Hand-over note, visit to a household appliance importer

They want a corded window cleaning robot to sell to flat owners who can't safely reach the outside of their windows. The owner sprays the pane, sets the robot on the glass and lets it work. Volume is 100,000 a year.

What they ask for:

- It works on framed, upright panes, wet or dry, at 0 to 40 °C.
- It has to pass behind handles and security bars: at most 330 mm long, 165 mm wide and 110 mm off the glass, plug included.
- At most 1.2 kg, because people hold it out of a window with one hand.
- On mains it must be held to the glass with at least four times its own weight. If the mains fail, it must stay up for 20 minutes with at least three times its weight, and call for help.
- A square metre in seven minutes or less.
- People push it onto the pane with up to 100 N. That must not hurt it, and neither must running into the frame.
- The wiping cloths come off for washing by hand, without tools.
- It obeys the remote from either side of the pane, and has one button on the body.

Given items: a 24 V, 3.75 A adapter with a 5.5 by 2.1 mm plug and an M8 x 0.75 locking sleeve, from which the robot may draw 80 W in normal work; and a 3.5 mm braided safety rope, which must tie on at an end of the body.

The maker moulds and assembles small plastic appliances. Its toolroom wants no more than two side slides in any mould, and final assembly is by hand with power screwdrivers.

## Design

**Staying on the glass**

At the limit of 1.2 kg the robot weighs 11.8 N, so I need 47 N of hold on mains and 35 N on backup. A wet cloth leaks too much air for a small vacuum pump, so I use a fan.

The first choice is what moves the robot. With belts beside a fixed cloth, the two share the hold. If each gets half of 47 N, belts with a friction of 0.5 pull 12 N, while the cloth drags with 12 N and the weight adds another 12 N. That doesn't climb. So the cloths themselves must be the feet: two round turning pads, one standing still as a pivot while the body swings about it and the other wipes an arc. Then they change roles. The wiping pad turns against the swing, so its friction on the glass helps to push the body round.

Pads of 160 mm would fit the envelope, but friction torque grows with the cube of the diameter, a third more than at 145 mm. I take 145 mm pads on axes 150 mm apart. That leaves 5 mm between them and makes the robot 295 by 145 mm.

Each pad seals on two rings, a tread at 54.6 to 57 mm radius and a rim from 67.8 mm outward. At 2.8 kPa on a mean radius of 62 mm, each pad holds 2,800 × π × 0.062² = 34 N. If only the inner edge of the tread seals, the pair still gives 52 N.

**One fan for two pads**

The fan sits in the middle, and a flat duct under the floor joins it to the open centre of each wheel. A fan over each pad would save the duct but need two motors, and would take the room of the gears.

The impeller is 72 mm across. At 20,000 rpm its rim runs at 75 m/s, and density times speed squared is 6.8 kPa, so it must turn about 41% of that into suction. It is closed, with nine backward-curved blades in glass-filled nylon and a welded shroud. The shroud's neck runs in a groove of the chassis with 0.4 mm a side, which limits the air that leaks back to the eye. Ten vanes in the housing recover pressure from the swirl. I estimate 5.5 l/s, so 15 W of air from 0.016 N m × 2,094 rad/s = 34 W at the shaft. The air then passes the fan motor and leaves by vents in the cover and by slots at the drive motors.

The fan motor is wound for 15 V and pulsed on the 24 V supply, so a four-cell pack can drive it directly.

**Turning a sticky cloth**

A pad with friction 0.5 needs 34 × 0.5 × 0.062 = 1.05 N m; at 0.65 it needs 1.4 N m, and the duct seal adds about 0.04. For speed, a 40° step moves a pad 2 × 150 × sin 20° = 103 mm. At 30°/s, two steps take 2.7 s and advance the body by 103 mm. In lanes 150 mm apart that is about three minutes a square metre, which leaves time for turns and for feeling the frame. A pad speed of 24 rpm keeps the wiping cloth spinning faster than it is dragged.

A 385 motor gives 12 mN m at 6,000 rpm, so the ratio is 250. A single worm stage at module 0.6 needs a 150 mm wheel, wider than the body. A train of spur gears needs four stages of about 4 to 1. I use a worm at 50 to 1, then spur gears at 5 to 1. With half the power lost, the output is 0.012 × 250 × 0.5 = 1.5 N m, and 2.3 N m at the current limit. I don't count on the worm as a brake: at rest, the two cloths hold the body.

At 2.3 N m the spur teeth carry 2.3 / 0.025 = 92 N. On a ten-tooth pinion, 8 mm wide and with a form factor near 0.3, that is 38 MPa. It is too much for acetal in repeated bending, so the pinion is brass. The worm wheel carries about 32 N, or 32 / (6 × 0.6 × 0.4) = 22 MPa, and is acetal, moulded round the pinion's hub. The large gear and its shaft are one moulding in glass-filled nylon. Its 9 mm square end sees about 16 MPa in torsion.

Two 12 x 21 x 5 ball bearings carry the shaft. A 100 N push in the middle puts 50 N on each wheel, and one over a wheel puts nearly all of it there. It goes through the upper bearing to the gear cover and its four screws. A pull off the glass goes to the lower bearing and the chassis. A small ball bearing on the worm's free end takes its thrust both ways.

**Fitting it under a cover**

The drive motors lie flat along opposite side walls, the second drive being the first turned half round. The fan motor stands upright and reaches 85 mm off the glass, so the cover has a raised spine over it, while the rest stays below 75 mm. The highest point of the body is the cap at 93 mm; the plug reaches 95 mm.

At 100,000 a year the shell parts are moulded ABS, with 2 mm walls in the cover and 1.6 mm in the gear covers. The cover needs two slides, for the vents in its flanks. The motor plates are stamped, the worms and pinions turned from bar, and the gaskets die-cut foam. Motors, bearings, pack, jack and connectors are bought.

Each cloth is drawn over a polypropylene ring. Six pointed dogs carry the torque into it and two sprung fingers hold it, so it pulls off by hand.

**Leads, receivers and backup**

No lead crosses a turning joint. The main board's plugs differ in size or number of ways, except those of the two wheel motors. One infrared receiver looks out through a dark window in the cover, and another through the floor and the pane. A pressure sensor watches the duct. The boards sit in the fan's damp air, so they need varnish. That, the receivers and the buzzer aren't in the model yet.

On mains failure the wheels stop, a buzzer sounds and the fan is held at 1.8 kPa, about 24 W. The pack has 14.8 V × 1 Ah = 14.8 Wh, so 37 minutes.

**Building and opening it**

Both gearboxes are built into the chassis, greased and closed. The fan unit follows, then duct cover, seals, boards and pack. The cover is fitted out separately. Its supply and button leads have a spare loop, so it can lie beside the chassis while they are plugged in. Six screws from below close it, and wheels and pads follow. For service, the pads and the rope come off, and the same six screws open the robot.

**Check against the brief**

- Size: met, 295 by 145 mm, and 95 mm off the glass with the plug.
- Mass: met on an estimate of 1.06 kg, to be weighed.
- Hold on mains: met by calculation, 68 N or 6.5 times the weight, and 5.0 times if only the tread's inner edge seals. The suction is to be tested.
- Hold on backup: 3.2 times in that same worst case, but 2.9 if the robot comes out at 1.2 kg; the fan must then hold 1.9 kPa. A buzzer calls for help. The 20 minutes are to be tested, above all at 0 °C. Cells of 0.65 Ah, drained at 2.5 times their hourly rate, would give 24 at best and only 19 when worn to 80%, and a robot that lets go early falls outside the window. So the pack has cells of 1 Ah in the same size, as there is no room for larger ones: worn, they give 14.8 × 0.8 / 24 W = 30 minutes, which leaves a third for the cold. The controller refuses to start on a pack too flat for the 20.
- Power: not yet shown. In normal work, fan 46 W, wheels at rated torque 24 W, charging and electronics about 6 W make 76 W of the 80 W, on estimates. It must be measured; if it is over, charging has to wait until the wheels rest.
- Upright panes, wet or dry, at 0 to 40 °C: to be tested. With the body level, its weight adds 10.4 × 0.075 = 0.78 N m about the standing pad, which slips at about 1.05 N m. The pad also carries the 10.4 N itself. Without help from the wiping pad, both together need a friction of √((0.78 / 2.1)² + (10.4 / 34)²) = 0.48. If wet glass gives less, the suction must rise.
- Speed: to be tested; about three minutes a square metre before turns.
- 100 N push and stall at the frame: a bearing takes up to 100 N along its axis, against a static rating near 900 N, and the brass pinion's 38 MPa is under a third of its yield. Fatigue of the nylon and acetal teeth at 40 °C is still to be worked out; the gear cover is to be tested.
- Cloths by hand: met in principle; the pull, about 40 N, is to be tested.
- Remote from both sides: a receiver faces each way; the range is to be tested. One button: met.
- Adapter: met; the jack takes its plug and locking sleeve.
- Slides: met; the moulds of cover, centre cap and wheel have two each, the others none.
- Rope: met for fit, with a 6.5 mm hole through cover and chassis at each end. The jerk of a fall is to be tested.

Some weak spots stay open. Round pads leave about 30 mm unwiped on the diagonal of each corner; the importer has yet to be asked about that. A very sticky cloth, above a friction of about 0.7, takes the drive past its rated torque; how long the motor bears that must be tested. The vents and small holes in the cover total only 277 mm²; if all the air left there, it would cost about 560 Pa at a discharge coefficient of 0.65, a fifth of the suction, so the drive motors' slots must carry a good share. That air has to pass each motor through a gap of under 1 mm a side, so the suction must be tested with the cover on. If it falls short of 2.8 kPa, the vents must grow.

design.py (build123d, millimetres) builds the pieces and their assembly, and ends with product, the parts list, where each made piece names the folder of its shop programs. Its other words: bodies: what moves as one, the first standing still; joins: how the copies of a body hold; joints: a tree, each at 0 in the pose drawn; stops: copies that meet at the end of a range; couples: gears, screws, belts and cables; followers: pushed along until they touch; springs: their two ends; cables: drawn only; order: each copy with the way it comes from, and how far; show: about six seconds of the product at work; stands: false if it is held, hung or bolted down; mounted: what a wall, door or bench holds; in_place: wound, tied or threaded where it sits; yearly: how many are made in a year; spec: the ratings, loads, sizes and flows of such a product; drives: what moves each axis; tools: tool points with their payload. Part 1 of 3:

FILE: design.py
"""Oval window cleaning robot: a central fan holds it on the pane through two turning cloths.

Each piece is built in the robot's own frame: x across, y along the body, z off the glass.
"""
import math
from functools import cache

from build123d import *


# ---- Layout
WHEEL_Y = 75                      # wheel axes from the fan axis
BODY_R = 67                       # half width, and radius of both ends
WALL, THIN, RIB = 2, 1.6, 1.2
DRAFT = 1
ROOT, RIB_ROOT = 0.8, 0.4                 # radius of the inside corners of walls, and of low ribs
FLOOR_Z, DECK_Z, SEAM_Z = 28, 30, 38      # chassis underside, its floor, the joint with the cover
LIP, LIP_PLAY = 2, 0.3                    # the chassis's lip, and its play a side in the cover's rebate

# ---- Cover
BAND_Z, BAND_EDGE, BAND_LEAN, LEDGE_ROOT = 45, 2.5, 0.25, 1.2
SHOULDER_R, SHOULDER_LEAN, SHOULDER_EDGE = 63.2, 6, 10
DOME_Z, DOME_R = 74.8, 230
SPINE_Z, SPINE_R, SPINE_ROOT, SPINE_EDGE = 90.8, 305, 66, 2
SPINE_FLAT, SPINE_ROLL = 30, 40           # beyond this x the spine rolls off with this radius
FLANK_X, FLANK_Z, FLANK_R, FLANK_LEAN = 36, 73, 300, 24
PANEL_Y, PANEL_X, PANEL_SPREAD, PANEL_LEAN, PANEL_CORNER = 61.3, 19.2, 15, 8, 2.5
HOLE_D, HOLE_PITCH, HOLE_Y, HOLE_ROWS = 1.6, 4.05, 72, ((47, 15), (43, 14))
ROPE_Y, ROPE_HOLE, ROPE_D = 134, 6.5, 3.5
WINDOW_FOOT, WINDOW_SHOULDER, WINDOW_TOP = (15.5, 65.3), (25, 101), 106.3
INLAY, PROUD, GAP = 1, 0.2, 0.15          # inlaid pieces: depth of the seat, rise above the skin, play all round
LAMPS = [(-11, 90.5), (11, 90.5)]
RECEIVER_AT, RECEIVER_HOLE = (0, 77), 19      # behind the window
VENT_Y, VENT_SLANT, VENT_FOOT, VENT_END, VENT_TOP, VENT_LEDGE = 47, 24, 74.5, 81.3, 85.8, 1.5
VENT_SLOT, VENT_SLOT_Z, VENT_PITCH = (6, 3), 79.4, 8
PIP_D, PIP_L, WINDOW_GATE, VENT_GATE = 1.6, 3.4, (0, 70, 71), (29.2, VENT_PITCH / 2, VENT_SLOT_Z)      # the inlays are gated on pips that stand free in the cover's openings
CAP_R, BEZEL_R, CAP_SEAT_Z, CAP_Z = 14.9, 16.8, 90.1, 92.5
CAP_HOLE_R, CAP_CATCH_Z, CAP_UNDER_Z = 13, 85.8, 91.2
CAP_GATE, BEZEL_GATE_R = (7, 7, CAP_CATCH_Z - 2), 14.7      # the cap is gated on a pip beside its legs, the bezel on its underside
LABEL_Y, LABEL_Z, LABEL_SIZE = -68, 74.2, (35.6, 12, 0.3)
BUTTON_Y, BUTTON_R, BUTTON_BEZEL_R, BUTTON_Z = -83.6, 6, 8.8, 76.6
BUTTON_SEAT_Z, BUTTON_STOP_Z, BUTTON_ROOF_Z = 72, 70.8, 75.2
BUTTON_PLAY, SWITCH_TRAVEL, SWITCH_H, PLUNGER_H = 0.5, 0.3, 3.5, 5      # a spring holds the button clear of its switch
SPRING_D, SPRING_WIRE, SPRING_COILS, SPRING_FREE = 5.5, 0.5, 4, 9      # 2 N as fitted
JACK_Y, JACK_D, JACK_PITCH, JACK_SEAT_Z, JACK_BACK_Z = -101.5, 8, 0.75, 72.6, 70.4
JACK_FLANGE, JACK_NUT = (11, 2), (10, 2)      # its hexagon flange behind the panel and its nut in front: across flats and thick
PLUG_D, SLEEVE_D, SLEEVE_Z, PLUG_Z, CORD_Z, BOOT_L, CORD_D = 11.5, 12.4, 78.3, 95.3, 89.5, 19.5, 4

# ---- Screws, 2.9 and 2.2 thread-forming
PILOT, CLEAR, BOSS_D, LUG_D, LUG_T = 2.3, 3.3, 6.2, 8, 2.5
PIN_DRAFT, SEAT_L = 0.6, 2.9              # draft of core pins; the undrafted length of a bearing seat
SMALL_PILOT, SMALL_CLEAR = 1.75, 2.5
COVER_SCREWS = [(sx * x, y) for sx in (-1, 1) for x, y in ((36.5, 114.5), (54, 0), (36.5, -114.5))]
POST_Z = 52                               # where the chassis posts meet the cover's bosses

# ---- Cloths, rings and wheels
CLOTH_R, CLOTH_T, HEM_R = 72.5, 3, 51
ELASTIC_W, ELASTIC_T = 6, 0.8             # each leg of the elastic that binds the hem
RING_R, RING_EDGE_Z, RING_SLOPE, RING_RIBS = CLOTH_R - CLOTH_T, 11, 4.5, 24
TREAD_R, TREAD_W, RIB_BITE = 57, 2.4, 0.5      # the tread and the ring's rim seal the cloth on the glass; the ribs between them bite into its back
STRETCH = 0.7                             # the rim is larger than the free cloth, whose pile lies flatter where it is drawn over it
WHEEL_R, WHEEL_FOOT_Z, WHEEL_Z, COLLAR_GAP, RING_COLLAR_R = 45.8, 7.5, 17.6, 0.2, 48.8
RING_SLOTS, DOG_W, DOG_R, DOG_Z, SLOT_FLARE = 6, 5, 47.3, 5, 3.5      # pointed dogs find the flared slots before the fingers grip
FINGER_W, BARB = 20, 0.5                  # two sprung fingers hold the ring: on with about 20 N, off with 40 N
THROAT_R, HUB_R, SPOKE_FOOT_Z, SPOKE_Z = 20, 8, 8, 16      # the open centre of the wheel
SQUARE, SQUARE_CORNER, SQUARE_Z, HUB_FOOT_Z, HUB_Z, WASHER_T = 9, 1.6, 13, 11, 23, 0.5

# ---- Gearing: worm 50 to 1, then spur gears 5 to 1
SPUR_M, GEAR_TEETH, PINION_TEETH, SHIFT, BACKLASH = 1, 50, 10, 0.4, 0.25
TOOTH_ROOT = 0.3                          # radius at the root of the moulded teeth
PINION_HUB_D = 7                          # knurled, and grooved like the impeller's bush; the worm wheel is moulded round it
WORM_M, WORM_TEETH, WORM_PITCH_D, WORM_L, WORM_BACKLASH = 0.6, 50, 6, 12, 0.1
WORM_LEAD, WORM_D, WORM_ROOT_D = math.pi * WORM_M, WORM_PITCH_D + 2 * WORM_M, WORM_PITCH_D - 2.5 * WORM_M
HELIX_LEAD = WORM_LEAD * WORM_TEETH * WORM_PITCH_D / WORM_M      # of the worm wheel's teeth, which slant at the worm's lead angle
WORM_BORE, WORM_BORE_L, WORM_DRILL, NECK_D, NECK_L, JOURNAL_D = 2.28, 8, 2.1, 4.2, 3.5, 3.005      # the journal is m5
PIN_ANGLE, PIN_D, PIN_L, PIN_Z, PIN_BORE = 145, 3, 22, 29.3, 3.07
PIN_AT = tuple(SPUR_M * (GEAR_TEETH + PINION_TEETH) / 2 * f(math.radians(PIN_ANGLE)) for f in (math.cos, math.sin))
PINION_Z, GEAR_Z, GEAR_W, WORM_WHEEL_Z, WORM_WHEEL_W = 32.6, 32.8, 8, 41.5, 6
BEARING_BORE, BEARING_D, BEARING_W, BEARING_RING_D = 12, 21, 5, 14.9
BEARING_ZS, END_PLAY, TIGHT = (27, 44), 0.3, 0.03      # TIGHT: a light push fit; bearings and pins are also shut in at both ends
THRUST_BORE, THRUST_D, THRUST_W, THRUST_RING_D = 3, 7, 3, 4.3      # the ball bearing on the worm's free end takes its thrust both ways
THRUST_Y = PIN_AT[1] + WORM_L / 2 + NECK_L
MOTOR_D, MOTOR_L, MOTOR_SHAFT, MOTOR_BOSS, MOTOR_HOLES, MOTOR_TAP, MOTOR_Y = 27.7, 38, 2.3, 10, 16, 3.5, -1      # 385 can; its face from the wheel axis
MOTOR_X, MOTOR_Z = PIN_AT[0] - (WORM_M * WORM_TEETH + WORM_PITCH_D) / 2, WORM_WHEEL_Z + WORM_WHEEL_W / 2
PLATE_W, PLATE_T, PLATE_ZS, PLATE_CORNER, PLATE_CLEAR = 24, 1, (31.5, 52), 1.5, 2.7      # the motor is screwed to a steel plate, which stands in a slot
SADDLE_Y, CAN_VENT = -27, (5, 3, 32)      # a vent in the can: width, length, distance from the face
VAULT_R, COOLING_XS, COOLING_YS, COOLING_W = 14.7, (-6, -2, 2, 6), ((-23, -6), (-36, -30)), 2      # the fan's air comes in by the vault's roof and leaves by the floor
WELL_R, PIN_WELL_R, WELL_Z, GRID_PITCH = 26.8, 16.6, 50, 15
GEAR_SCREWS = [(-53.8, 13), (-20.7, -30), (22.5, -23.5), (9, 31)]
GEAR_PEGS = [(25, 20), (-11, 35.5)]
GEAR_TIES = [(MOTOR_X, GEAR_SCREWS[0][1]), (MOTOR_X, GEAR_SCREWS[1][1]), (0, 0), (0, 0), (0, 0), PIN_AT]      # where the rib of each screw and peg points

# ---- Fan and duct
IMPELLER_R, EYE_R, EYE_T, EYE_Z, EYE_GAP, BLADES, VANES = 36, 13.5, 1.1, 29, 0.4, 9, 10
SHROUD_Z, BLADE_Z, BACK_Z, BACK_T, WELD_GROOVE, BALANCE_RIM = 31, 32.2, 37.7, 1.4, 0.4, (2, 1)
BUSH_D, BUSH_BORE, BUSH_Z, BUSH_L, BUSH_GROOVE = 5, 3.15, 31.7, 7.4, (2, 0.3)
FAN_R, FAN_FLANGE_R, FAN_FOOT_Z, FAN_SHOULDER_Z, VANE_Z = 39.6, 41.5, 31, 46, 41
COLLAR_R, COLLAR_FOOT_Z, COLLAR_Z = 25.4, 52, 66
FORK_XS, FORK_Z = (28, 36.5), 62          # two forks on the fan housing keep the leads off the cover's screw posts
FAN_MOTOR_D, FAN_MOTOR_L, FAN_MOTOR_Z, FAN_SHAFT, FAN_MOTOR_HOLES = 35.8, 38, 44.5, 3.17, 25
FAN_SCREWS = [(46.5 * math.cos(math.radians(a)), 46.5 * math.sin(math.radians(a))) for a in (65, 165, 245, 345)]
DUCT_R, DUCT_FLANGE_R, DUCT_Z, DUCT_FLANGE_Z = 26, 31.5, 19.9, 27
DUCT_SCREWS = [(0, 111), (0, -111), (41, 24), (-41, 24), (41, -24), (-41, -24)]
SEAL_RS, SEAL_T, SEAL_BEND = (19, 22, 26.5), 0.8, 0.4      # the seal's bore, and its lip's root and tip; how far the wheel bends the lip
FOAM_T, DUCT_GASKET_R, FAN_GASKET_R = 1.5, DUCT_R + 1, FAN_R - 2
NIPPLES, NIPPLE_Z = [(9, 44.8), (35, 42)], 39      # one opens into the duct, the other to the room

# ---- Battery and boards
BATTERY_AT, BATTERY_SIZE, TAPE_SIZE, TAPE_T = (-44, -60.5), (29, 54, 29), (20, 46), 1
BOARD_T, MAIN_Z, SIDE_Z, KEY_Z = 1.6, 55.5, 35, 63
MAIN_SCREWS, MAIN_CORE_Z = [(20, 118.5), (-20, 118.5), (38, 60)], 44      # the bosses are cored from below to this height
MAIN_REST = (-14.5, 47.4)                 # a post under the row of sockets
MAIN_OUTLINE = [(-22, 46), (43, 46), (43, 96), (24, 124), (-24, 124), (-43, 96), (-43, 79), (-22, 79)]
SIDE_OUTLINE, SIDE_SCREWS = [(45, 10), (62, 10), (62, 66), (45, 66)], [(48.2, 14), (55, 62)]
BACK_RECEIVER_AT, BACK_RECEIVER_HOLE = (56.5, 15), 9      # a second receiver looks through the pane, between the cloths
KEY_OUTLINE = [(x, BUTTON_Y + y) for x, y in ((-18, -8), (18, -8), (18, 8), (-18, 8))]
KEY_SCREWS, KEY_PADS = [(-14.5, BUTTON_Y), (14.5, BUTTON_Y)], [(x, BUTTON_Y + 5.5) for x in (-1.8, 1.8)]
BOARD_CORNER, SENSOR_AT, SENSOR_SIZE, SENSOR_H = 2, (53.5, 27), (7, 11, 4), 10
SENSOR_PORTS = [(0.9, 3.1), (-0.7, -3.1)]      # its low side, for the duct, and its high side, for the room
MOTOR_TABS, FAN_TABS, TAB_L = 7.5, 14.5, 2.8      # terminals: from the motor's axis, and their length
# Sockets: place, turn, ways, pitch. The supply has JST NV, the pack and the fan VH, all 10 A; the button PH, 2 A; the others XH, 3 A.
# So only the two wheel motors, whose pins are alike, share one plug.
PH, XH, VH, NV = 2, 2.5, 3.96, 5
SOCKET_SIZES = {PH: (3.9, 4.5, 6, 8), XH: (4.9, 5.75, 7, 9.8), VH: (3.9, 8.5, 9.4, 14), NV: (5, 8.5, 9.4, 14)}      # length beyond the pins, depth, height, height with its plug
SOCKETS = {"fan": ((-16, 52.5), 0, 2, VH), "battery": ((10, 52.5), 0, 3, VH), "supply": ((27, 52.5), 0, 2, NV), "button": ((36.8, 51.2), 0, 2, PH),
           "upper motor": ((-36, 86), 90, 2, XH), "lower motor": ((36, 86), 90, 2, XH), "sensor": ((38, 72.5), 90, 5, XH)}
SIDE_SOCKET_AT = (53.5, 48)


def lean(height, angle=DRAFT):
    return height * math.tan(math.radians(angle))


def both_drives(places):
    """Places given about a wheel axis, for the upper drive and for the lower one, which is turned half round."""
    return [(way * x, way * (y + WHEEL_Y)) for way in (1, -1) for x, y in places]


# ---- Features that the mouldings share

def post(places, d, z0, z1, mode=Mode.ADD, draft=DRAFT):
    """Round bosses or cored holes, d across at z0 and narrowing toward z1."""
    with Locations(*[Plane((x, y, z0), x_dir=(1, 0, 0), z_dir=(0, 0, z1 - z0)).location for x, y in places]):
        foot = (Align.CENTER, Align.CENTER, Align.MIN)
        if draft:
            Cone(d / 2, d / 2 - lean(abs(z1 - z0), draft), abs(z1 - z0), align=foot, mode=mode)
        else:
            Cylinder(d / 2, abs(z1 - z0), align=foot, mode=mode)


def pad(face, z0, z1, mode=Mode.ADD, draft=DRAFT):
    """Flat shapes, true to size at z0 and narrowing toward z1."""
    faces = [Pos(0, 0, z0) * (f if f.normal_at().Z * (z1 - z0) > 0 else -f) for shape in (face if isinstance(face, list) else [face]) for f in shape.faces()]
    add([Solid.extrude_taper(f, Vector(0, 0, z1 - z0), draft) if draft else Solid.extrude(f, (0, 0, z1 - z0)) for f in faces], mode=mode)


def inside_corners(part, z=None):
    """The edges at which two faces meet in a sharp inside corner: all of them, or those that lie level at height z."""
    sides = {}
    for face in part.faces():
        for edge in face.edges():
            if z is None or all(abs((edge @ t).Z - z) < 0.001 for t in (0, 0.5, 1)):
                sides.setdefault(edge, []).append((face.normal_at(edge @ 0.5), edge % 0.5))
    return ShapeList(edge for edge, ((one, way), *others) in sides.items() if others and one.cross(others[0][0]).dot(way) < -0.5)


def near(edges, places, reach):
    return [edge for edge in edges if any(math.dist(tuple(edge @ 0.5)[:2], place) < reach for place in places)]


def rooted_post(places, d, z0, z1, draft=DRAFT, root=ROOT):
    """Round bosses that flare into the wall at z0, and are d across at their end z1."""
    foot, way = d / 2 + lean(abs(z1 - z0), draft), math.copysign(1, z1 - z0)
    toe = foot + root * math.tan(math.radians(45 - draft / 2))
    section = outline([(0, z1), (d / 2, z1), (foot, z0, root), (toe + 0.1, z0), (toe + 0.1, z0 - way / 4), (0, z0 - way / 4)], plane=Plane.XZ)
    with Locations(places):
        add(Solid.revolve(section.face(), 360, Axis.Z))


def grown(plan, *amounts):
    """A flat shape offset by each amount in turn: out and back rounds its inside corners, in and back its outside ones."""
    wire = plan.face().outer_wire()
    for amount in amounts:
        wire = wire.offset_2d(amount) if amount else wire
    return Face(wire)


def rounded(plan, inside, outside):
    return grown(plan, inside, -inside - outside, outside)


def drawn(plan, z0, z1, angle=DRAFT):
    """A flat shape with round corners, true to size at z0 and narrowing toward z1."""
    with BuildPart() as p:
        pad(plan, z0, z1, draft=0)
        draft(p.faces().sort_by(Axis.Z)[1:-1], Plane((0, 0, z0), z_dir=(0, 0, z1 - z0)), angle)
    return p.part


def pocket(plan, z0, z1, radius=ROOT, angle=DRAFT):
    """The same, with a round edge at z1."""
    with BuildPart() as p:
        add(drawn(plan, z0, z1, angle))
        fillet(p.faces().sort_by(Axis.Z)[-1 if z1 > z0 else 0].edges(), radius)
    return p.part


def rooted_wall(plan, floor, top, angle=DRAFT):
    """A flat shape with round corners, true to size at its top, that flares into the floor."""
    with BuildPart() as p:
        add(drawn(plan, top, floor, -angle))
        pad(grown(plan, ROOT + 0.25), floor, floor - 0.25, draft=0)
        fillet(inside_corners(p.part, floor), ROOT)
    return p.part


def outline(points, corner=0, plane=Plane.XY):
    """A closed outline; a third number beside a point is that corner's own radius."""
    with BuildSketch(plane) as s:
        Polygon(*[p[:2] for p in points], align=None)
        for p in points:
            if radius := p[2] if len(p) > 2 else corner:
                fillet(s.vertices().sort_by_distance((*p[:2], 0))[0], radius)
    return s.sketch


def box(x0, x1, y0, y1, corner=0):
    return outline([(x0, y0), (x1, y0), (x1, y1), (x0, y1)], corner)


def hexagon(across):
    with BuildSketch() as s:
        RegularPolygon(across / 2, 6, major_radius=False)
    return s.sketch


def bar(a, b, width):
    """A strip from a to b."""
    side = (Vector(b) - Vector(a)).normalized().rotate(Axis.Z, 90) * width / 2
    return outline([tuple(p)[:2] for p in (Vector(a) - side, Vector(b) - side, Vector(b) + side, Vector(a) + side)])


def turned(points, mode=Mode.ADD, at=(0, 0)):
    """A section (radius, z) revolved about an upright axis."""
    revolve(Pos(*at) * outline(points, plane=Plane.XZ), Axis((*at, 0), (0, 0, 1)), mode=mode)


def to_wall(places, reach, width):
    """Ribs from these places straight out to the oval of radius reach."""
    centres = [Vector(0, max(-WHEEL_Y, min(y, WHEEL_Y))) for _, y in places]
    return [bar(at, centre + (Vector(at) - centre).normalized() * reach, width) for at, centre in zip(places, centres)]


def oval(section):
    """A half section in the xz plane, swept round the body's oval."""
    with BuildPart() as p:
        revolve(Pos(0, WHEEL_Y) * section, Axis((0, WHEEL_Y, 0), (0, 0, 1)), 180)
        extrude(Pos(0, WHEEL_Y) * section, WHEEL_Y * 2, dir=(0, -1, 0))
        add(p.part.rotate(Axis.Z, 180))
    return p.part


def oval_of(points):
    return oval(outline(points, plane=Plane.XZ))


# ---- Cover and its trim

@cache
def dome(depth):
    """The low body of the cover, depth under its skin: band, ledge, shoulder and crown."""
    foot, ledge = SEAM_Z - (1 if depth else 0), BAND_Z - depth
    crown_r, crown_z = DOME_R - depth, DOME_Z - DOME_R
    with BuildSketch(Plane.XZ) as s:
        Polygon((0, foot), (BODY_R - depth, foot), (BODY_R - BAND_LEAN - depth, ledge), (SHOULDER_R - depth, ledge),
                (SHOULDER_R - depth - lean(40, SHOULDER_LEAN), ledge + 40), (0, ledge + 40), align=None)
        with Locations((0, crown_z)):
            Circle(crown_r, mode=Mode.INTERSECT)
        for corner, radius in (((SHOULDER_R, DOME_Z), SHOULDER_EDGE - depth), ((BODY_R - depth, ledge), BAND_EDGE - depth), ((SHOULDER_R - depth, ledge), LEDGE_ROOT + depth)):
            fillet(s.vertices().sort_by_distance((*corner, 0))[0], radius)
    return oval(s.sketch)


@cache
def flank(depth):
    """The cone that hollows the spine's right flank, reaching depth under the skin."""
    radius = lambda z: FLANK_R + lean(z - FLANK_Z, FLANK_LEAN) + depth / math.cos(math.radians(FLANK_LEAN))
    with BuildPart() as p:
        turned([(0, 60), (radius(60), 60), (radius(100), 100), (0, 100)], at=(FLANK_X + FLANK_R, 0))
    return p.part


@cache
def spine(depth):
    """The arched, waisted spine with a panel sunk in each end."""
    centre, turn = SPINE_Z - SPINE_R, math.asin(SPINE_FLAT / SPINE_R)
    knee = Vector(math.sin(turn), math.cos(turn)) * (SPINE_R - depth) + Vector(0, centre)
    roll = knee - Vector(math.sin(turn), math.cos(turn)) * (SPINE_ROLL - depth)
    toe = roll + Vector(1, 1).normalized() * (SPINE_ROLL - depth)
    back = lambda v: Vector(-v.X, v.Y)
    with BuildSketch(Plane.XZ) as section:
        with BuildLine():
            crown = ThreePointArc(back(knee), (0, SPINE_Z - depth), knee)
            TangentArc(knee, toe, tangent=crown % 1)
            TangentArc(back(knee), back(toe), tangent=-(crown % 0))
            Polyline(toe, (toe.X, 50), (-toe.X, 50), back(toe))
        make_face()
    axis, rise = Axis((0, 0, centre), (1, 0, 0)), 16
    y, x = PANEL_Y - depth - lean(rise + 1, PANEL_LEAN), PANEL_X + depth * 0.8 + lean(rise, PANEL_LEAN) * 0.8
    panel = outline([(-x, y), (x, y), (x + lean(80, PANEL_SPREAD), y + 80), (-x - lean(80, PANEL_SPREAD), y + 80)], PANEL_CORNER + 2 + depth)
    with BuildPart() as p:
        revolve(section.sketch.rotate(axis, -26), axis, 52)
        split(bisect_by=Plane.XY.offset(SPINE_ROOT - depth))
        for turn in (0, 180):
            add(flank(depth).rotate(Axis.Z, turn), mode=Mode.SUBTRACT)
            pad(panel.rotate(Axis.Z, turn), DOME_Z + rise, 60, Mode.SUBTRACT, PANEL_LEAN)
        if depth in (0, WALL):
            creases = [e for e in p.edges() if e.center().Z > SPINE_ROOT - depth + 0.1 and
                       sorted(f.normal_at(e @ 0.5).Z > 0.6 for f in p.faces() if e in f.edges()) == [False, True]]
            fillet(creases, SPINE_EDGE - depth / 2)
    return p.part


@cache
def shell(depth):
    with BuildPart() as p:
        add([dome(depth), spine(depth)])
    return p.part


def window_outline(more):
    (x0, y0), (x1, y1) = WINDOW_FOOT, WINDOW_SHOULDER
    with BuildSketch() as s:
        with BuildLine():
            Polyline((-x1, y1), (-x0, y0), (x0, y0), (x1, y1))
            ThreePointArc((x1, y1), (0, WINDOW_TOP), (-x1, y1))
        make_face()
        fillet(s.vertices(), 1.5)
        if more:
            offset(amount=more)
    return s.sketch


def vent_y(z):
    """Where the vent strip's slanted end lies at height z."""
    return VENT_Y + lean(z - (VENT_FOOT + VENT_END) / 2, VENT_SLANT)


def vent_prism(more, ends=None):
    """The vent strip's outline, grown by more, drawn out across the right flank."""
    z0, z1 = VENT_FOOT - more, VENT_END + more
    y0, y1 = (vent_y(z) + (more if ends is None else ends) for z in (z0, z1))
    with BuildPart() as p:
        with BuildSketch(Plane.YZ.offset(20)) as s:
            with BuildLine():
                Polyline((-y1, z1), (-y0, z0), (y0, z0), (y1, z1))
                ThreePointArc((y1, z1), (0, VENT_TOP + more), (-y1, z1))
            make_face()
            if ends is None:
                fillet(s.vertices(), 1.2 + more)
        extrude(amount=70)
    return p.part


def air_holes():
    """Two arcs of holes at each end, evenly spaced across the body."""
    xs = [(radius, (k - (count - 1) / 2) * HOLE_PITCH) for radius, count in HOLE_ROWS for k in range(count)]
    return [(x, way * (HOLE_Y + math.sqrt(radius ** 2 - x ** 2))) for way in (1, -1) for radius, x in xs]


def rope_notch():
    """The scallop in the shoulder above the upper rope hole."""
    r = ROPE_HOLE / 2 + 0.5
    return outline([(-r, ROPE_Y - r, r - 0.1), (r, ROPE_Y - r, r - 0.1), (r, ROPE_Y + 14), (-r, ROPE_Y + 14)])


@cache
def make_cover():
    tips = [(0, ROPE_Y), (0, -ROPE_Y)]
    with BuildPart() as inside:                    # bosses, tubes and ribs
        post(COVER_SCREWS, BOSS_D, POST_Z, DOME_Z, draft=-0.5)
        pad(to_wall(COVER_SCREWS, SHOULDER_R, RIB - 0.2), POST_Z + 1, DOME_Z, draft=-0.5)
        post(tips, ROPE_HOLE + 2 * THIN + 0.2, SEAM_Z, DOME_Z, draft=-DRAFT)
        pad(to_wall(tips, BODY_R, 5), SEAM_Z + LIP + 0.5, DOME_Z, draft=-0.5)
        post(LAMPS, 7.2, 65, DOME_Z, draft=-DRAFT)
        post(KEY_SCREWS, 4.8, KEY_Z + BOARD_T, DOME_Z, draft=-DRAFT)
        post([(0, 0)], 2 * (CAP_HOLE_R + 1.3), CAP_CATCH_Z, SPINE_Z, draft=-DRAFT)
        post([(0, BUTTON_Y)], 2 * BUTTON_BEZEL_R + 4, BUTTON_SEAT_Z, DOME_Z, draft=-10)
        pad(Pos(0, JACK_Y) * hexagon(JACK_FLANGE[0] + 3.4), JACK_BACK_Z - JACK_FLANGE[1] - 0.2, DOME_Z, draft=-3)
        add(shell(WALL / 2), mode=Mode.INTERSECT)
    with BuildPart() as window_seat:
        pad(window_outline(GAP), 60, 80, draft=0)
        add(dome(INLAY), mode=Mode.SUBTRACT)
    with BuildPart() as p:
        add(shell(0))
        add(shell(WALL), mode=Mode.SUBTRACT)
        add(oval_of([(0, SEAM_Z - 1), (BODY_R - 1, SEAM_Z - 1), (BODY_R - 1.1, SEAM_Z + LIP + 0.2, 0.5), (0, SEAM_Z + LIP + 0.2)]), mode=Mode.SUBTRACT)
        add(inside.part)
        roots = inside_corners(p.part).filter_by_position(Axis.Z, POST_Z + 2, CAP_Z)
        fillet(near(roots, COVER_SCREWS, 9) + near(roots, LAMPS, 5) + near(roots, KEY_SCREWS, 3) + near(roots, [(0, 0)], CAP_HOLE_R + 2), WALL / 4)
        # Raised ring and seat for the cap
        turned([(BEZEL_R - 1, SPINE_Z - 1.5), (20.8, SPINE_Z - 1.5), (19.3, CAP_Z - 0.7, 1.5), (BEZEL_R - 1, CAP_Z - 0.7)])
        post([(0, 0)], 2 * (BEZEL_R + GAP), CAP_SEAT_Z, CAP_Z + 1, Mode.SUBTRACT, -DRAFT)
        post([(0, 0)], 2 * CAP_HOLE_R, CAP_CATCH_Z - 1, CAP_Z, Mode.SUBTRACT, -0.5)
        turned([(0, CAP_SEAT_Z - 0.6), (BEZEL_GATE_R + 0.7, CAP_SEAT_Z - 0.6), (BEZEL_GATE_R + 1.3, CAP_SEAT_Z), (0, CAP_SEAT_Z)], Mode.SUBTRACT)      # room for the vestige of the bezel's gate
        # Window seat, with ways for the lamps and the infrared receiver
        add(window_seat.part, mode=Mode.SUBTRACT)
        post(LAMPS, 4.8, 64, 80, Mode.SUBTRACT, 0.5)
        post([RECEIVER_AT], RECEIVER_HOLE, 70, 80, Mode.SUBTRACT, 0)
        # Vent seats and openings in both flanks
        for turn in (0, 180):
            add((vent_prism(GAP) & flank(INLAY)).rotate(Axis.Z, turn), mode=Mode.SUBTRACT)
            add((vent_prism(-VENT_LEDGE, GAP) & flank(WALL + 1)).rotate(Axis.Z, turn), mode=Mode.SUBTRACT)
        # Lower panel: label seat, button and jack
        pad(Pos(0, LABEL_Y) * box(-LABEL_SIZE[0] / 2 - GAP, LABEL_SIZE[0] / 2 + GAP, -LABEL_SIZE[1] / 2 - GAP, LABEL_SIZE[1] / 2 + GAP, 1), LABEL_Z, DOME_Z + 0.2, Mode.SUBTRACT, 0)
        post([(0, BUTTON_Y)], 2 * (BUTTON_BEZEL_R + 0.1), 68, 80, Mode.SUBTRACT, 0)
        post([(0, JACK_Y)], SLEEVE_D + 1.2, JACK_SEAT_Z, 80, Mode.SUBTRACT, -5)
        post([(0, JACK_Y)], JACK_D + 0.2, 68, 80, Mode.SUBTRACT, 0)
        pad(Pos(0, JACK_Y) * hexagon(JACK_FLANGE[0] + 0.15), JACK_BACK_Z, 66, Mode.SUBTRACT, -2)      # keeps the jack from turning
        post(air_holes(), HOLE_D, 64, 76, Mode.SUBTRACT, 0)
        # Rope holes
        post(tips, ROPE_HOLE, SEAM_Z - 1, BAND_Z + 1, Mode.SUBTRACT, -0.5)
        for turn in (0, 180):
            pad(rope_notch().rotate(Axis.Z, turn), DOME_Z, BAND_Z + 0.3, Mode.SUBTRACT, 0.6)
        # Pilot holes
        post(COVER_SCREWS, PILOT, POST_Z, POST_Z + 14, Mode.SUBTRACT, PIN_DRAFT)
        post(KEY_SCREWS, SMALL_PILOT, KEY_Z + BOARD_T, KEY_Z + BOARD_T + 7, Mode.SUBTRACT, PIN_DRAFT)
    return p.part


def gate_pip(tip, way, length=PIP_L):
    """A tapered pip that reaches from its tip, along way, into the back of an inlay."""
    with Locations(Plane(tip, z_dir=way)):
        Cone(PIP_D / 2 - lean(length, 1.5), PIP_D / 2, length, align=(Align.CENTER, Align.CENTER, Align.MIN))


def make_window():
    with BuildPart() as p:
        pad(window_outline(0), 60, 80, draft=0)
        add(dome(-PROUD), mode=Mode.INTERSECT)
        add(dome(INLAY), mode=Mode.SUBTRACT)
        post(LAMPS, 3.6, 60, 80, Mode.SUBTRACT, 0)
        gate_pip(WINDOW_GATE, (0, 0, 1))
    return p.part


def flank_x(y, z, depth):
    """Where the right flank lies, depth under its skin."""
    radius = FLANK_R + lean(z - FLANK_Z, FLANK_LEAN) + depth / math.cos(math.radians(FLANK_LEAN))
    return FLANK_X + FLANK_R - math.sqrt(radius ** 2 - y ** 2)


def vent_catch(z):
    """Where a leg of the vent strip catches behind the flank, at height z."""
    return flank_x(vent_y(z) + 0.7, z, WALL + 0.15)


def make_vent_insert():
    z0, z1 = VENT_FOOT + VENT_LEDGE + 0.2, VENT_END - VENT_LEDGE - 0.2
    with BuildPart() as p:
        add(vent_prism(0) & flank(INLAY))
        add(flank(-PROUD), mode=Mode.SUBTRACT)
        # A barbed leg at each end catches behind the flank; the strip bows to let them in
        end, catch = vent_y(z0), vent_catch(z0)
        root = flank_x(end - 0.6, z0, INLAY / 2)
        for way in (1, -1):
            leg = [(root, end - 1.1), (root, end), (catch, end), (catch, end + GAP + 0.7), (catch - 2.2, end - 0.2), (catch - 2.2, end - 1.1)]
            add(Solid.extrude(Pos(0, 0, z0) * outline([(x, way * y) for x, y in leg]).face(), (vent_catch(z1) - catch, way * (vent_y(z1) - end), z1 - z0)))
        with BuildSketch(Plane.YZ.offset(20)):
            with Locations((0, VENT_SLOT_Z)), GridLocations(VENT_PITCH, 0, 5, 1):
                SlotOverall(*VENT_SLOT, rotation=90)
        extrude(amount=30, mode=Mode.SUBTRACT)
        gate_pip(VENT_GATE, (1, 0, 0))
    return p.part


def make_cap_bezel():
    with BuildPart() as p:
        turned([(CAP_HOLE_R + 0.6, CAP_SEAT_Z), (BEZEL_R, CAP_SEAT_Z), (BEZEL_R - 0.05, CAP_Z, 0.8), (CAP_R + 0.15, CAP_Z, 0.5),
                (CAP_R + 0.1, CAP_UNDER_Z), (CAP_HOLE_R + 0.6, CAP_UNDER_Z)])
    return p.part


def make_cap():
    under, r = CAP_UNDER_Z, CAP_HOLE_R - 0.2
    with BuildPart() as p:
        with BuildSketch(Plane.XZ):
            with BuildLine():
                Polyline((0, CAP_Z + 0.6), (0, under), (CAP_R, under), (CAP_R - 0.05, CAP_Z - 0.2))
                TangentArc((0, CAP_Z + 0.6), (CAP_R - 0.05, CAP_Z - 0.2), tangent=(1, 0))
            make_face()
        revolve(axis=Axis.Z)
        # Two snap legs, whose sloping catches draw the cap down on its bezel
        z = CAP_CATCH_Z
        leg = outline([(r - 1.05, under), (r, under), (r, z + 0.1), (r + 0.6, z - 0.2), (r + 0.6, z - 0.5), (r - 0.05, z - 2), (r - 0.95, z - 2)], plane=Plane.XZ)
        for turn in (0, 180):
            extrude(leg.rotate(Axis.Z, turn), 2, both=True)
        gate_pip(CAP_GATE, (0, 0, 1), under - CAP_GATE[2])
    return p.part


def make_label():
    with BuildPart() as p:
        with BuildSketch():
            RectangleRounded(*LABEL_SIZE[:2], 1)
        extrude(amount=LABEL_SIZE[2])
    return p.part


def make_button_bezel():
    foot, r = KEY_Z + BOARD_T, BUTTON_BEZEL_R
    with BuildPart() as p:
        turned([(r - 1.1, foot), (r + 0.1, foot), (r + 0.2, BUTTON_STOP_Z), (r + 1.4, BUTTON_STOP_Z), (r + 1.35, BUTTON_SEAT_Z), (r, BUTTON_SEAT_Z),
                (r - 0.08, BUTTON_Z - 0.3, 1.4), (BUTTON_R + 0.2, BUTTON_Z - 0.3, 0.4), (BUTTON_R + 0.28, BUTTON_STOP_Z), (r - 1.2, BUTTON_STOP_Z)])
    return p.part


def make_button():
    foot, tip, r = BUTTON_STOP_Z - 1, KEY_Z + BOARD_T + PLUNGER_H + BUTTON_PLAY, BUTTON_R
    with BuildPart() as p:
        turned([(0, tip), (1.1, tip), (1.2, BUTTON_ROOF_Z), (r - 1.4, BUTTON_ROOF_Z), (r - 1.25, foot), (r + 1, foot), (r + 0.97, BUTTON_STOP_Z),
                (r + 0.05, BUTTON_STOP_Z), (r - 0.05, BUTTON_Z, 0.8), (0, BUTTON_Z)])
    return p.part


def make_button_spring():
    return flat_ring(SPRING_D / 2 - SPRING_WIRE, SPRING_D / 2, BUTTON_ROOF_Z - KEY_Z - BOARD_T - SWITCH_H)


# ---- Chassis, duct and gear covers

@cache
def well(grow):
    """The plan of one gearbox about its wheel axis: wells for gear, worm wheel, worm and screw heads, grown by a wall."""
    with BuildSketch() as s:
        Circle(WELL_R)
        with Locations(PIN_AT):
            Circle(PIN_WELL_R)
        add(box(MOTOR_X - 5.8, -22, -8, THRUST_Y + THRUST_W + 2.2, 2))
        add(box(MOTOR_X - MOTOR_HOLES / 2 - 3.2, MOTOR_X, -8, MOTOR_Y + PLATE_T + 3.2))
    return grown(rounded(s.sketch, THIN + 1.2, 1.3), grow)


def motor_bay(grow):
    return box(MOTOR_X - VAULT_R - grow, MOTOR_X + VAULT_R + grow, MOTOR_Y - MOTOR_L - 0.6 - grow, MOTOR_Y + PLATE_T + 0.4 + grow, 1.2 + grow)


def cooling_slots():
    return [Pos(MOTOR_X + x, 0) * box(-COOLING_W / 2, COOLING_W / 2, *ys, 0.8) for x in COOLING_XS for ys in COOLING_YS]


def along_motor(radius, y0, y1):
    return Solid.make_cylinder(radius, y1 - y0, Plane((MOTOR_X, y0, MOTOR_Z), x_dir=(0, 0, -1), z_dir=(0, 1, 0)))


def cradle(radius, y0, y1):
    """A half round about the motor's axis, open upward, with a lead-in."""
    mouth = [(radius, 0), (radius + 0.02, 1.5), (radius + 0.42, 2.3)]
    with BuildPart() as p:
        with BuildSketch(Plane.XZ.offset(-y1)), Locations((MOTOR_X, MOTOR_Z)):
            Circle(radius)
            Polygon(*mouth, *[(-x, z) for x, z in mouth[::-1]], align=None)
        extrude(amount=y1 - y0)
    return p.part


def thrust_block(grow):
    """The plan of the block that carries the worm's bearing, grown by a wall."""
    return box(MOTOR_X - THRUST_D / 2 - grow, MOTOR_X + THRUST_D / 2 + grow, THRUST_Y - grow, THRUST_Y + THRUST_W + grow, 0.8)


@cache
def drive_seat():
    """The lower half of one gearbox, as it stands on the chassis floor."""
    half, back, wall = VAULT_R + 0.5, THRUST_Y + THRUST_W, THIN - 0.2
    with BuildSketch() as outside:
        add([well(wall), motor_bay(wall)])
        for places, d in ((GEAR_SCREWS, BOSS_D), (GEAR_PEGS, 4.2)):
            with Locations(places):
                Circle(d / 2)
        add([bar(at, to, 2) for at, to in zip(GEAR_SCREWS + GEAR_PEGS, GEAR_TIES)])
    with BuildSketch() as rooms:      # between them stand a saddle under the can, the wall for its plate and the foot of the bearing block
        add([well(0), motor_bay(0)])
        add([box(MOTOR_X - half, MOTOR_X + half, SADDLE_Y - 0.7, SADDLE_Y + 0.7), box(MOTOR_X - half, MOTOR_X + half, MOTOR_Y - 1.4, MOTOR_Y + PLATE_T + 1.4),
             box(MOTOR_X - 7, MOTOR_X + THRUST_D / 2 + 1.6, THRUST_Y - 1.6, back + 3)], mode=Mode.SUBTRACT)
    with BuildPart() as p:
        add(rooted_wall(grown(outside.sketch, 1.1, -1.1), DECK_Z, SEAM_Z, 0.7))
        add([pocket(rounded(room, 0.5, 1.1), SEAM_Z, DECK_Z, angle=0.7) for room in rooms.faces()], mode=Mode.SUBTRACT)
        add(along_motor(MOTOR_D / 2, MOTOR_Y - MOTOR_L, MOTOR_Y - 1.8), mode=Mode.SUBTRACT)
        add(along_motor(MOTOR_D / 2 + 0.3, MOTOR_Y - 2, MOTOR_Y), mode=Mode.SUBTRACT)
        slot = box(MOTOR_X - PLATE_W / 2 - 0.03, MOTOR_X + PLATE_W / 2 + 0.03, MOTOR_Y - 0.1, MOTOR_Y + PLATE_T + 0.1)
        pad(slot, PLATE_ZS[0], SEAM_Z + 0.5, Mode.SUBTRACT, -0.6)
        # The worm's bearing lies between two shoulders, which touch only its outer ring
        pad(thrust_block(1.3), MOTOR_Z + 2, SEAM_Z, draft=-0.5)
        post([PIN_AT], WORM_M * (WORM_TEETH + 2) + 1.4, WORM_WHEEL_Z - 1, WELL_Z, Mode.SUBTRACT, -DRAFT)
        add([cradle((THRUST_D - TIGHT) / 2, THRUST_Y - 0.03, back + 0.03), cradle(THRUST_D / 2 - 0.8, THRUST_Y - 2, back + 2)], mode=Mode.SUBTRACT)
        post(GEAR_PEGS, 2.5, SEAM_Z, SEAM_Z + LUG_T)
        rooted_post([PIN_AT], 6, DECK_Z, PINION_Z - 0.2)
    return p.part


@cache
def make_chassis():
    tips, axes, foot = [(0, ROPE_Y), (0, -ROPE_Y)], both_drives([(0, 0)]), DECK_Z - 0.5
    (bx, by), (bw, bl, _) = BATTERY_AT, BATTERY_SIZE
    lip, inner, outer = BODY_R - 1.03 - LIP_PLAY, EYE_R - EYE_GAP, EYE_R + EYE_T + EYE_GAP
    with BuildPart() as p:
        add(oval_of([(0, FLOOR_Z), (BODY_R - 0.3, FLOOR_Z, 4), (BODY_R - 0.1, SEAM_Z), (lip, SEAM_Z, LIP_PLAY), (lip - 0.05, SEAM_Z + LIP - 0.8), (lip - 0.45, SEAM_Z + LIP), (0, SEAM_Z + LIP)]))
        add(oval_of([(0, DECK_Z), (lip - 1.35, DECK_Z, 2), (lip - 1.15, SEAM_Z + LIP + 1), (0, SEAM_Z + LIP + 1)]), mode=Mode.SUBTRACT)
        post(COVER_SCREWS, 8.6, POST_Z, foot, draft=-DRAFT)
        pad(to_wall(COVER_SCREWS, BODY_R - 1.8, RIB), SEAM_Z - 0.5, foot + 0.3, draft=-0.5)
        fillet(inside_corners(p.part), RIB / 2)
        for turn in (0, 180):
            add((Pos(0, WHEEL_Y) * drive_seat()).rotate(Axis.Z, turn))
        rooted_post(axes, BEARING_D + 2 * THIN - 0.1, FLOOR_Z, BEARING_ZS[0] - 1.5)
        rooted_post(axes, BEARING_D + 2 * THIN - 0.1, DECK_Z, BEARING_ZS[0] + BEARING_W)
        rooted_post(MAIN_SCREWS, BOSS_D, DECK_Z, MAIN_Z, 0.7)
        rooted_post([MAIN_REST], 3.4, DECK_Z, MAIN_Z, 0.7)
        pad(bar(MAIN_REST, Vector(axes[0]) + (Vector(MAIN_REST) - Vector(axes[0])).normalized() * (WELL_R + 0.7), 2), SEAM_Z - 0.5, foot, draft=-0.7)
        rooted_post(SIDE_SCREWS, 4.8, DECK_Z, SIDE_Z)
        rooted_post(FAN_SCREWS, BOSS_D, DECK_Z, SEAM_Z)
        rooted_post(DUCT_SCREWS, BOSS_D - 0.2, DECK_Z, SEAM_Z)
        rooted_post(tips, ROPE_HOLE + 2 * THIN, DECK_Z, SEAM_Z)
        pad(to_wall(tips, BODY_R - 1.8, 2), SEAM_Z - 0.5, foot + 0.3, draft=-0.5)
        rooted_post(NIPPLES, 3.2, DECK_Z, NIPPLE_Z)
        # Battery pocket
        bay = box(bx - bw / 2 - 0.4, bx + bw / 2 + 0.4, by - bl / 2 - 0.5, by + bl / 2 + 0.5, 1.2)
        add(rooted_wall(grown(bay, RIB), DECK_Z, DECK_Z + 4) - pocket(bay, DECK_Z + 4, DECK_Z))
        # Fan inlet: the shroud's neck runs in a groove, a labyrinth against air that would return to the eye
        post([(0, 0)], 2 * (outer + 4), FLOOR_Z, DECK_Z, Mode.SUBTRACT, 0)
        turned([(inner - 1.2, FLOOR_Z - 1, 0.8), (outer + 1.5, FLOOR_Z - 1), (outer + 2.3, FLOOR_Z, 1), (outer + 4, FLOOR_Z), (outer + 4, DECK_Z), (outer + 0.03, DECK_Z),
                (outer, FLOOR_Z + 0.2, 0.6), (inner, FLOOR_Z + 0.2, 0.6), (inner - 0.03, SHROUD_Z), (inner - 1.13, SHROUD_Z)])
        # Cooling slots under the motors, and a core in each bearing block
        for turn in (0, 180):
            drive = Rot(0, 0, turn) * Pos(0, WHEEL_Y)
            pad([drive * slot for slot in cooling_slots()], FLOOR_Z, DECK_Z, Mode.SUBTRACT, 0)
            pad(drive * thrust_block(0), FLOOR_Z, MOTOR_Z - THRUST_D / 2 - THIN, Mode.SUBTRACT)
        # Bearing seats and through holes
        for at in axes:
            top = BEARING_ZS[0] + BEARING_W
            turned([(0, DUCT_Z), (BEARING_D / 2 - 1.3, DUCT_Z), (BEARING_D / 2 - 1.3, BEARING_ZS[0]), ((BEARING_D - TIGHT) / 2, BEARING_ZS[0]),
                    ((BEARING_D - TIGHT) / 2, BEARING_ZS[0] + SEAT_L), (BEARING_D / 2 + 0.03, top - 0.4), (BEARING_D / 2 + 0.3, top), (0, top)], Mode.SUBTRACT, at)
        post(tips, ROPE_HOLE, SEAM_Z, FLOOR_Z, Mode.SUBTRACT, -0.5)
        post(NIPPLES, 1.4, FLOOR_Z, NIPPLE_Z, Mode.SUBTRACT, 0)
        post([BACK_RECEIVER_AT], BACK_RECEIVER_HOLE, DECK_Z, FLOOR_Z, Mode.SUBTRACT, -10)
        post(COVER_SCREWS, 6.1, POST_Z - LUG_T, FLOOR_Z, Mode.SUBTRACT, -0.7)
        post(COVER_SCREWS, CLEAR, POST_Z - LUG_T, POST_Z, Mode.SUBTRACT, 0)
        post(both_drives([PIN_AT]), PIN_D - TIGHT, PIN_Z, PINION_Z, Mode.SUBTRACT, 0)
        # Pilot holes
        post(both_drives(GEAR_SCREWS) + FAN_SCREWS, PILOT, SEAM_Z, foot, Mode.SUBTRACT, PIN_DRAFT)
        post(DUCT_SCREWS, PILOT, FLOOR_Z, SEAM_Z - 1.4, Mode.SUBTRACT, PIN_DRAFT)
        post(MAIN_SCREWS, PILOT, MAIN_Z, MAIN_Z - 10, Mode.SUBTRACT, PIN_DRAFT)
        post(MAIN_SCREWS, 3.6, FLOOR_Z, MAIN_CORE_Z, Mode.SUBTRACT)
        post(SIDE_SCREWS, SMALL_PILOT, SIDE_Z, SIDE_Z - 8, Mode.SUBTRACT, PIN_DRAFT)
    return p.part


def hump(grow, y0, y1):
    """The vault over a drive motor, grown by a wall."""
    r = VAULT_R + grow
    side, slope = Vector(MOTOR_X + r * math.cos(math.radians(2)), MOTOR_Z + r * math.sin(math.radians(2))), lean(MOTOR_Z - SEAM_Z, 2)
    with BuildPart() as p:
        with BuildSketch(Plane.XZ.offset(-y1 - 2)):
            with BuildLine():
                Polyline(side, (side.X + slope, SEAM_Z), (2 * MOTOR_X - side.X - slope, SEAM_Z), (2 * MOTOR_X - side.X, side.Y))
                ThreePointArc(side, (MOTOR_X, MOTOR_Z + r), (2 * MOTOR_X - side.X, side.Y))
            make_face()
        extrude(amount=y1 - y0 + 4)
        pad(box(MOTOR_X - 2 * r, MOTOR_X + 2 * r, y0, y1), SEAM_Z - 1, MOTOR_Z + 2 * r, Mode.INTERSECT, 0.5)
        ends = p.faces().sort_by(Axis.Y)
        fillet([e for e in ends[0].edges() + ends[-1].edges() if e.center().Z > SEAM_Z + 1], ROOT + grow)
    return p.part


def motor_arch():
    """The arch in the vault's end wall that passes the motor's rear bush and terminals."""
    with BuildPart() as p:
        with BuildSketch(Plane.XZ.offset(MOTOR_L - MOTOR_Y)) as s:
            with Locations((MOTOR_X, SEAM_Z)):
                Trapezoid(22, 13, 87, align=(Align.CENTER, Align.MIN))
            fillet(s.vertices().group_by(Axis.Y)[-1], 4)
        extrude(amount=3)
    return p.part


def gear_case(grow):
    with BuildPart() as p:
        add(pocket(well(grow), SEAM_Z, WELL_Z + grow, ROOT + grow))
        add(hump(grow, MOTOR_Y - MOTOR_L - 0.7 - grow, MOTOR_Y + PLATE_T + 0.5 + grow))
    return p.part


@cache
def make_gear_cover():
    top, rear, seat = WELL_Z + THIN, MOTOR_Y - MOTOR_L, BEARING_ZS[1] + BEARING_W + END_PLAY
    with BuildSketch() as grid:
        for turn in (0, 90):
            for across in (-GRID_PITCH, 0, GRID_PITCH):
                with Locations(polar(across, turn + 90)):
                    SlotOverall(2 * math.sqrt((WELL_R - 2) ** 2 - across ** 2), 1, rotation=turn)
    with BuildPart() as ribs:      # a saddle over the can, and two ribs that hold its plate down
        pad(box(MOTOR_X - MOTOR_D, MOTOR_X + MOTOR_D, SADDLE_Y - 0.6, SADDLE_Y + 0.6), MOTOR_Z + 4, MOTOR_Z + MOTOR_D, draft=-0.5)
        add(along_motor(MOTOR_D / 2, rear, MOTOR_Y), mode=Mode.SUBTRACT)
        for x in (MOTOR_X - MOTOR_HOLES / 2, MOTOR_X + MOTOR_HOLES / 2):
            pad(box(x - 0.6, x + 0.6, MOTOR_Y + 0.4, MOTOR_Y + PLATE_T + 1), PLATE_ZS[1] - TIGHT, MOTOR_Z + MOTOR_D, draft=-0.5)
        add(hump(THIN / 2, rear, MOTOR_Y + PLATE_T + 2), mode=Mode.INTERSECT)
    with BuildPart() as p:
        add(gear_case(THIN))
        for (x, y), to in zip(GEAR_SCREWS + GEAR_PEGS, GEAR_TIES):
            width = LUG_D - 0.8 if (x, y) in GEAR_SCREWS else 5.6
            with BuildSketch() as lug:
                add(bar((x, y), to, width))
                with Locations((x, y)):
                    Circle(width / 2)
            pad(lug.sketch, SEAM_Z, SEAM_Z + LUG_T, draft=0)
        x, y = GEAR_SCREWS[1]      # a web ties this lug to the gear's well too
        pad(box(MOTOR_X, x + (LUG_D - 1) / 2, y, 0), SEAM_Z, SEAM_Z + LUG_T, draft=0)
        fillet(inside_corners(p.part, SEAM_Z + LUG_T), ROOT)
        pad(grid.sketch, top, top + 1.6, draft=0)
        post([(0, 0)], BEARING_D + 2 * THIN, top, top + 1.8, draft=5)
        fillet(near(inside_corners(p.part, top), [(0, 0)], WELL_R), RIB_ROOT)
        rooted_post([PIN_AT], 5.8, top, top + 1.2, 5, RIB_ROOT)
        add(gear_case(0), mode=Mode.SUBTRACT)
        add(ribs.part)
        pad(Pos(MOTOR_X, THRUST_Y + THRUST_W / 2) * box(-1.5, 1.5, -0.6, 0.6), MOTOR_Z + THRUST_D / 2 - TIGHT, WELL_Z + 0.2, draft=-3)      # a crush rib on the worm's bearing
        pad(cooling_slots(), MOTOR_Z + VAULT_R / 2, MOTOR_Z + MOTOR_D, Mode.SUBTRACT, 0)
        rooted_post([(0, 0)], BEARING_D + 2 * THIN - 0.2, WELL_Z, BEARING_ZS[1] + 0.5)
        rooted_post([PIN_AT], 5.9, WELL_Z, WORM_WHEEL_Z + WORM_WHEEL_W + 0.5)
        turned([(0, BEARING_ZS[1]), (BEARING_D / 2 + 0.7, BEARING_ZS[1]), (BEARING_D / 2 + 0.05, BEARING_ZS[1] + 1), (BEARING_D / 2 + 0.01, seat - SEAT_L), (BEARING_D / 2 + 0.01, seat),
                (BEARING_D / 2 - 1.3, seat), (BEARING_D / 2 - 1.35, top - 0.6, ROOT), (0, top - 0.6)], Mode.SUBTRACT)
        turned([(0, WELL_Z - 3), (PIN_D / 2 + 0.9, WELL_Z - 3), (PIN_D / 2 + 0.03, WELL_Z - 1.6), (PIN_D / 2 + 0.03, PIN_Z + PIN_L + 0.2), (0, PIN_Z + PIN_L + 0.2)], Mode.SUBTRACT, PIN_AT)
        post(GEAR_SCREWS, CLEAR, SEAM_Z, SEAM_Z + LUG_T, Mode.SUBTRACT, 0)
        post(GEAR_PEGS[:1], 2.6, SEAM_Z, SEAM_Z + LUG_T, Mode.SUBTRACT, 0)
        with BuildSketch(Plane.XY.offset(SEAM_Z)), Locations(GEAR_PEGS[1]):      # a slot, along the line between the pegs
            SlotOverall(3.3, 2.6, rotation=Vector(1, 0).get_angle(Vector(GEAR_PEGS[1]) - Vector(GEAR_PEGS[0])))
        extrude(amount=LUG_T, mode=Mode.SUBTRACT)
        add(motor_arch(), mode=Mode.SUBTRACT)
    return p.part

def make_motor_plate():      # about the motor's axis; its hole is the pilot for the 385's boss
    with BuildPart() as p:
        pad(box(-PLATE_W / 2, PLATE_W / 2, MOTOR_Z - PLATE_ZS[1], MOTOR_Z - PLATE_ZS[0], PLATE_CORNER), 0, PLATE_T, draft=0)
        post([(0, 0)], MOTOR_BOSS + 0.1, 0, PLATE_T, Mode.SUBTRACT, 0)
        post([(way * MOTOR_HOLES / 2, 0) for way in (1, -1)], PLATE_CLEAR, 0, PLATE_T, Mode.SUBTRACT, 0)
    return p.part


def duct_ears(radius):
    """The oval of the duct with an ear for each screw."""
    with BuildSketch() as s:
        SlotCenterToCenter(2 * WHEEL_Y, 2 * radius, rotation=90)
        for x, y in DUCT_SCREWS:
            add(bar((x, y), (0, y if x else 0), LUG_D))
        with Locations(DUCT_SCREWS):
            Circle(LUG_D / 2)
    return s.sketch


def make_duct_cover():
    under = DUCT_FLANGE_Z - THIN
    with BuildPart() as p:
        add(oval_of([(0, DUCT_Z), (DUCT_R + THIN, DUCT_Z, ROOT + THIN), (DUCT_R + THIN + 0.15, under), (0, under)]))
        pad(rounded(duct_ears(DUCT_FLANGE_R), 2, 2), under, DUCT_FLANGE_Z, draft=0)
        rooted_post(DUCT_SCREWS, BOSS_D - 0.1, DUCT_FLANGE_Z, FLOOR_Z, 3, RIB_ROOT)
        beside_heads = [(x - math.copysign(4, x), y) if x else (0, y - math.copysign(4, y)) for x, y in DUCT_SCREWS]
        pad(to_wall(beside_heads, DUCT_R + 0.8, RIB), under + 0.2, under - 2.8)
        fillet(inside_corners(p.part, under), ROOT)
        add(oval_of([(0, DUCT_Z + THIN), (DUCT_R, DUCT_Z + THIN, ROOT), (DUCT_R + 0.2, FLOOR_Z), (0, FLOOR_Z)]), mode=Mode.SUBTRACT)
        post(both_drives([(0, 0)]), 2 * THROAT_R, DUCT_Z, DUCT_Z + THIN, Mode.SUBTRACT, -DRAFT)
        post(DUCT_SCREWS, CLEAR, under, FLOOR_Z, Mode.SUBTRACT, 0)
    return p.part


def flat_ring(inner, outer, thick, length=0):
    with BuildPart() as p:
        with BuildSketch():
            for r, mode in ((outer, Mode.ADD), (inner, Mode.SUBTRACT)):
                SlotCenterToCenter(length, 2 * r, rotation=90, mode=mode) if length else Circle(r, mode=mode)
        extrude(amount=thick)
    return p.part


def make_duct_gasket():      # drawn free; the screws squeeze it by a third
    return flat_ring(DUCT_GASKET_R, DUCT_FLANGE_R, FOAM_T, 2 * WHEEL_Y)


def make_fan_gasket():
    return flat_ring(FAN_GASKET_R, FAN_FLANGE_R, FOAM_T)


def make_wheel_seal():      # drawn free; the wheel bends its lip up and the vacuum draws it down, 1.6 N in all
    (bore, root, tip), spigot, z = SEAL_RS, THROAT_R - 0.05, WHEEL_Z - SEAL_BEND
    with BuildPart() as p:
        turned([(bore, DUCT_Z - SEAL_T), (root - 0.3, DUCT_Z - SEAL_T), (tip - 0.3, z), (tip, z + SEAL_T), (root, DUCT_Z), (spigot, DUCT_Z), (spigot - 0.1, DUCT_Z + THIN), (bore, DUCT_Z + THIN)])
    return p.part


def make_battery_tape():
    with BuildPart() as p:
        with BuildSketch():
            RectangleRounded(*TAPE_SIZE, 2)
        extrude(amount=TAPE_T)
    return p.part


# ---- Gears

def gear_outline(module, teeth, shift=0.0, backlash=0.0, phase=0.0, corner=0.0):
    """Involute teeth at 20 degrees, the first one phase degrees from +x."""
    alpha, pitch = math.radians(20), module * teeth / 2
    base, tip, root = pitch * math.cos(alpha), pitch + module * (1 + shift), pitch - module * (1.25 - shift)
    involute = lambda a: math.tan(a) - a
    thick = module * (math.pi / 2 + 2 * shift * math.tan(alpha)) - backlash
    half = lambda r: thick / (2 * pitch) + involute(alpha) - involute(math.acos(min(base / r, 1)))
    radii = [root, *(max(root, base) + (tip - max(root, base)) * k / 3 for k in (1, 2, 3))]
    spot = lambda k, r, side: Vector(r, 0).rotate(Axis.Z, phase + k * 360 / teeth + side * math.degrees(half(r)))
    with BuildSketch() as s:
        with BuildLine(mode=Mode.PRIVATE) as tooth:
            for side in (-1, 1):
                Spline([spot(0, r, side) for r in radii])
            Line(spot(0, tip, -1), spot(0, tip, 1))
            Line(spot(0, root, 1), spot(1, root, -1))
        make_face([edge.rotate(Axis.Z, k * 360 / teeth) for k in range(teeth) for edge in tooth.edges()])
        if corner:
            fillet([v for v in s.vertices() if Vector(v).length < pitch - module], corner)
    return s.sketch


@cache
def make_output_gear():      # one moulding with its shaft
    mid, low, high, r = GEAR_Z + GEAR_W / 2, BEARING_ZS[0] + BEARING_W, BEARING_ZS[1], (BEARING_BORE + TIGHT) / 2
    rim = SPUR_M * (GEAR_TEETH / 2 - 1.25 - SHIFT) - 2
    with BuildPart() as p:
        pad(gear_outline(SPUR_M, GEAR_TEETH, -SHIFT, BACKLASH, PIN_ANGLE + 180 / GEAR_TEETH, TOOTH_ROOT), GEAR_Z, GEAR_Z + GEAR_W, draft=0)
        post([(0, 0)], 2 * rim, GEAR_Z, mid - 1.1, Mode.SUBTRACT, 3)
        post([(0, 0)], 2 * rim, GEAR_Z + GEAR_W, mid + 1.1, Mode.SUBTRACT, 3)
        turned([(0, HUB_Z + 0.5), (r - 0.25, HUB_Z + 0.5), (r - 0.2, BEARING_ZS[0] - 0.6), (r, BEARING_ZS[0]), (r, low), (r + 1.1, low), (r + 1.25, mid),
                (r + 1.1, high), (r, high), (r, high + BEARING_W - 0.5), (r - 0.3, high + BEARING_W), (0, high + BEARING_W)])
        fillet(inside_corners(p.part, mid - 1.1) + inside_corners(p.part, mid + 1.1), 1.1)
        pad(box(-SQUARE / 2, SQUARE / 2, -SQUARE / 2, SQUARE / 2, SQUARE_CORNER), HUB_Z + 0.5, SQUARE_Z, draft=0.5)
        turned([(0, high + BEARING_W), (4.2, high + BEARING_W), (3.8, HUB_Z + 3, 1), (0, HUB_Z + 3)], Mode.SUBTRACT)
        post([(0, 0)], PILOT, SQUARE_Z, HUB_Z + 1.6, Mode.SUBTRACT, PIN_DRAFT)
    return p.part


def knurled_skin(d, z0, z1):
    """The outside of an insert, from foot to top: two knurled lands and a groove between them."""
    r, (wide, deep), mid = d / 2, BUSH_GROOVE, (z0 + z1) / 2
    return [(r, z0), (r, mid - wide / 2), (r - deep, mid - wide / 2), (r - deep, mid + wide / 2), (r, mid + wide / 2), (r, z1)]


def pinion_skin():
    return knurled_skin(PINION_HUB_D, 0, WORM_WHEEL_W)


@cache
def make_pinion():      # brass, its shoulder at z = 0; it runs greased on the steel pin
    r, foot, top = PIN_BORE / 2, PINION_Z - WORM_WHEEL_Z, WORM_WHEEL_W
    with BuildPart() as p:
        pad(gear_outline(SPUR_M, PINION_TEETH, SHIFT), foot, 0, draft=0)
        turned([(0, 0), *pinion_skin(), (0, top)])
        turned([(0, foot), (r, foot), (r, top - 0.3), (r + 0.3, top), (0, top)], Mode.SUBTRACT)
    return p.part


def worm_wheel_on(rim):
    """The worm wheel's dish and hub, on a rim that is toothed or still plain."""
    top, web, hub, dish = WORM_WHEEL_W, 2.4, PINION_HUB_D / 2 + 2, WORM_M * WORM_TEETH / 2 - 2.6
    with BuildPart() as p:
        add(rim)
        turned([(hub, top), (dish, top), (dish - 0.2, web, 1.2), (hub + 0.2, web, 1.2)], Mode.SUBTRACT)
        turned([(0, 0), *pinion_skin(), (0, top)], Mode.SUBTRACT)
    return p.part


@cache
def make_worm_wheel():      # helical, right hand
    twist = 360 * WORM_WHEEL_W / HELIX_LEAD
    foot = gear_outline(WORM_M, WORM_TEETH, backlash=WORM_BACKLASH, phase=-twist / 2).face()
    return worm_wheel_on(Solid.extrude_linear_with_rotation(foot, (0, 0, 0), (0, 0, WORM_WHEEL_W), twist))
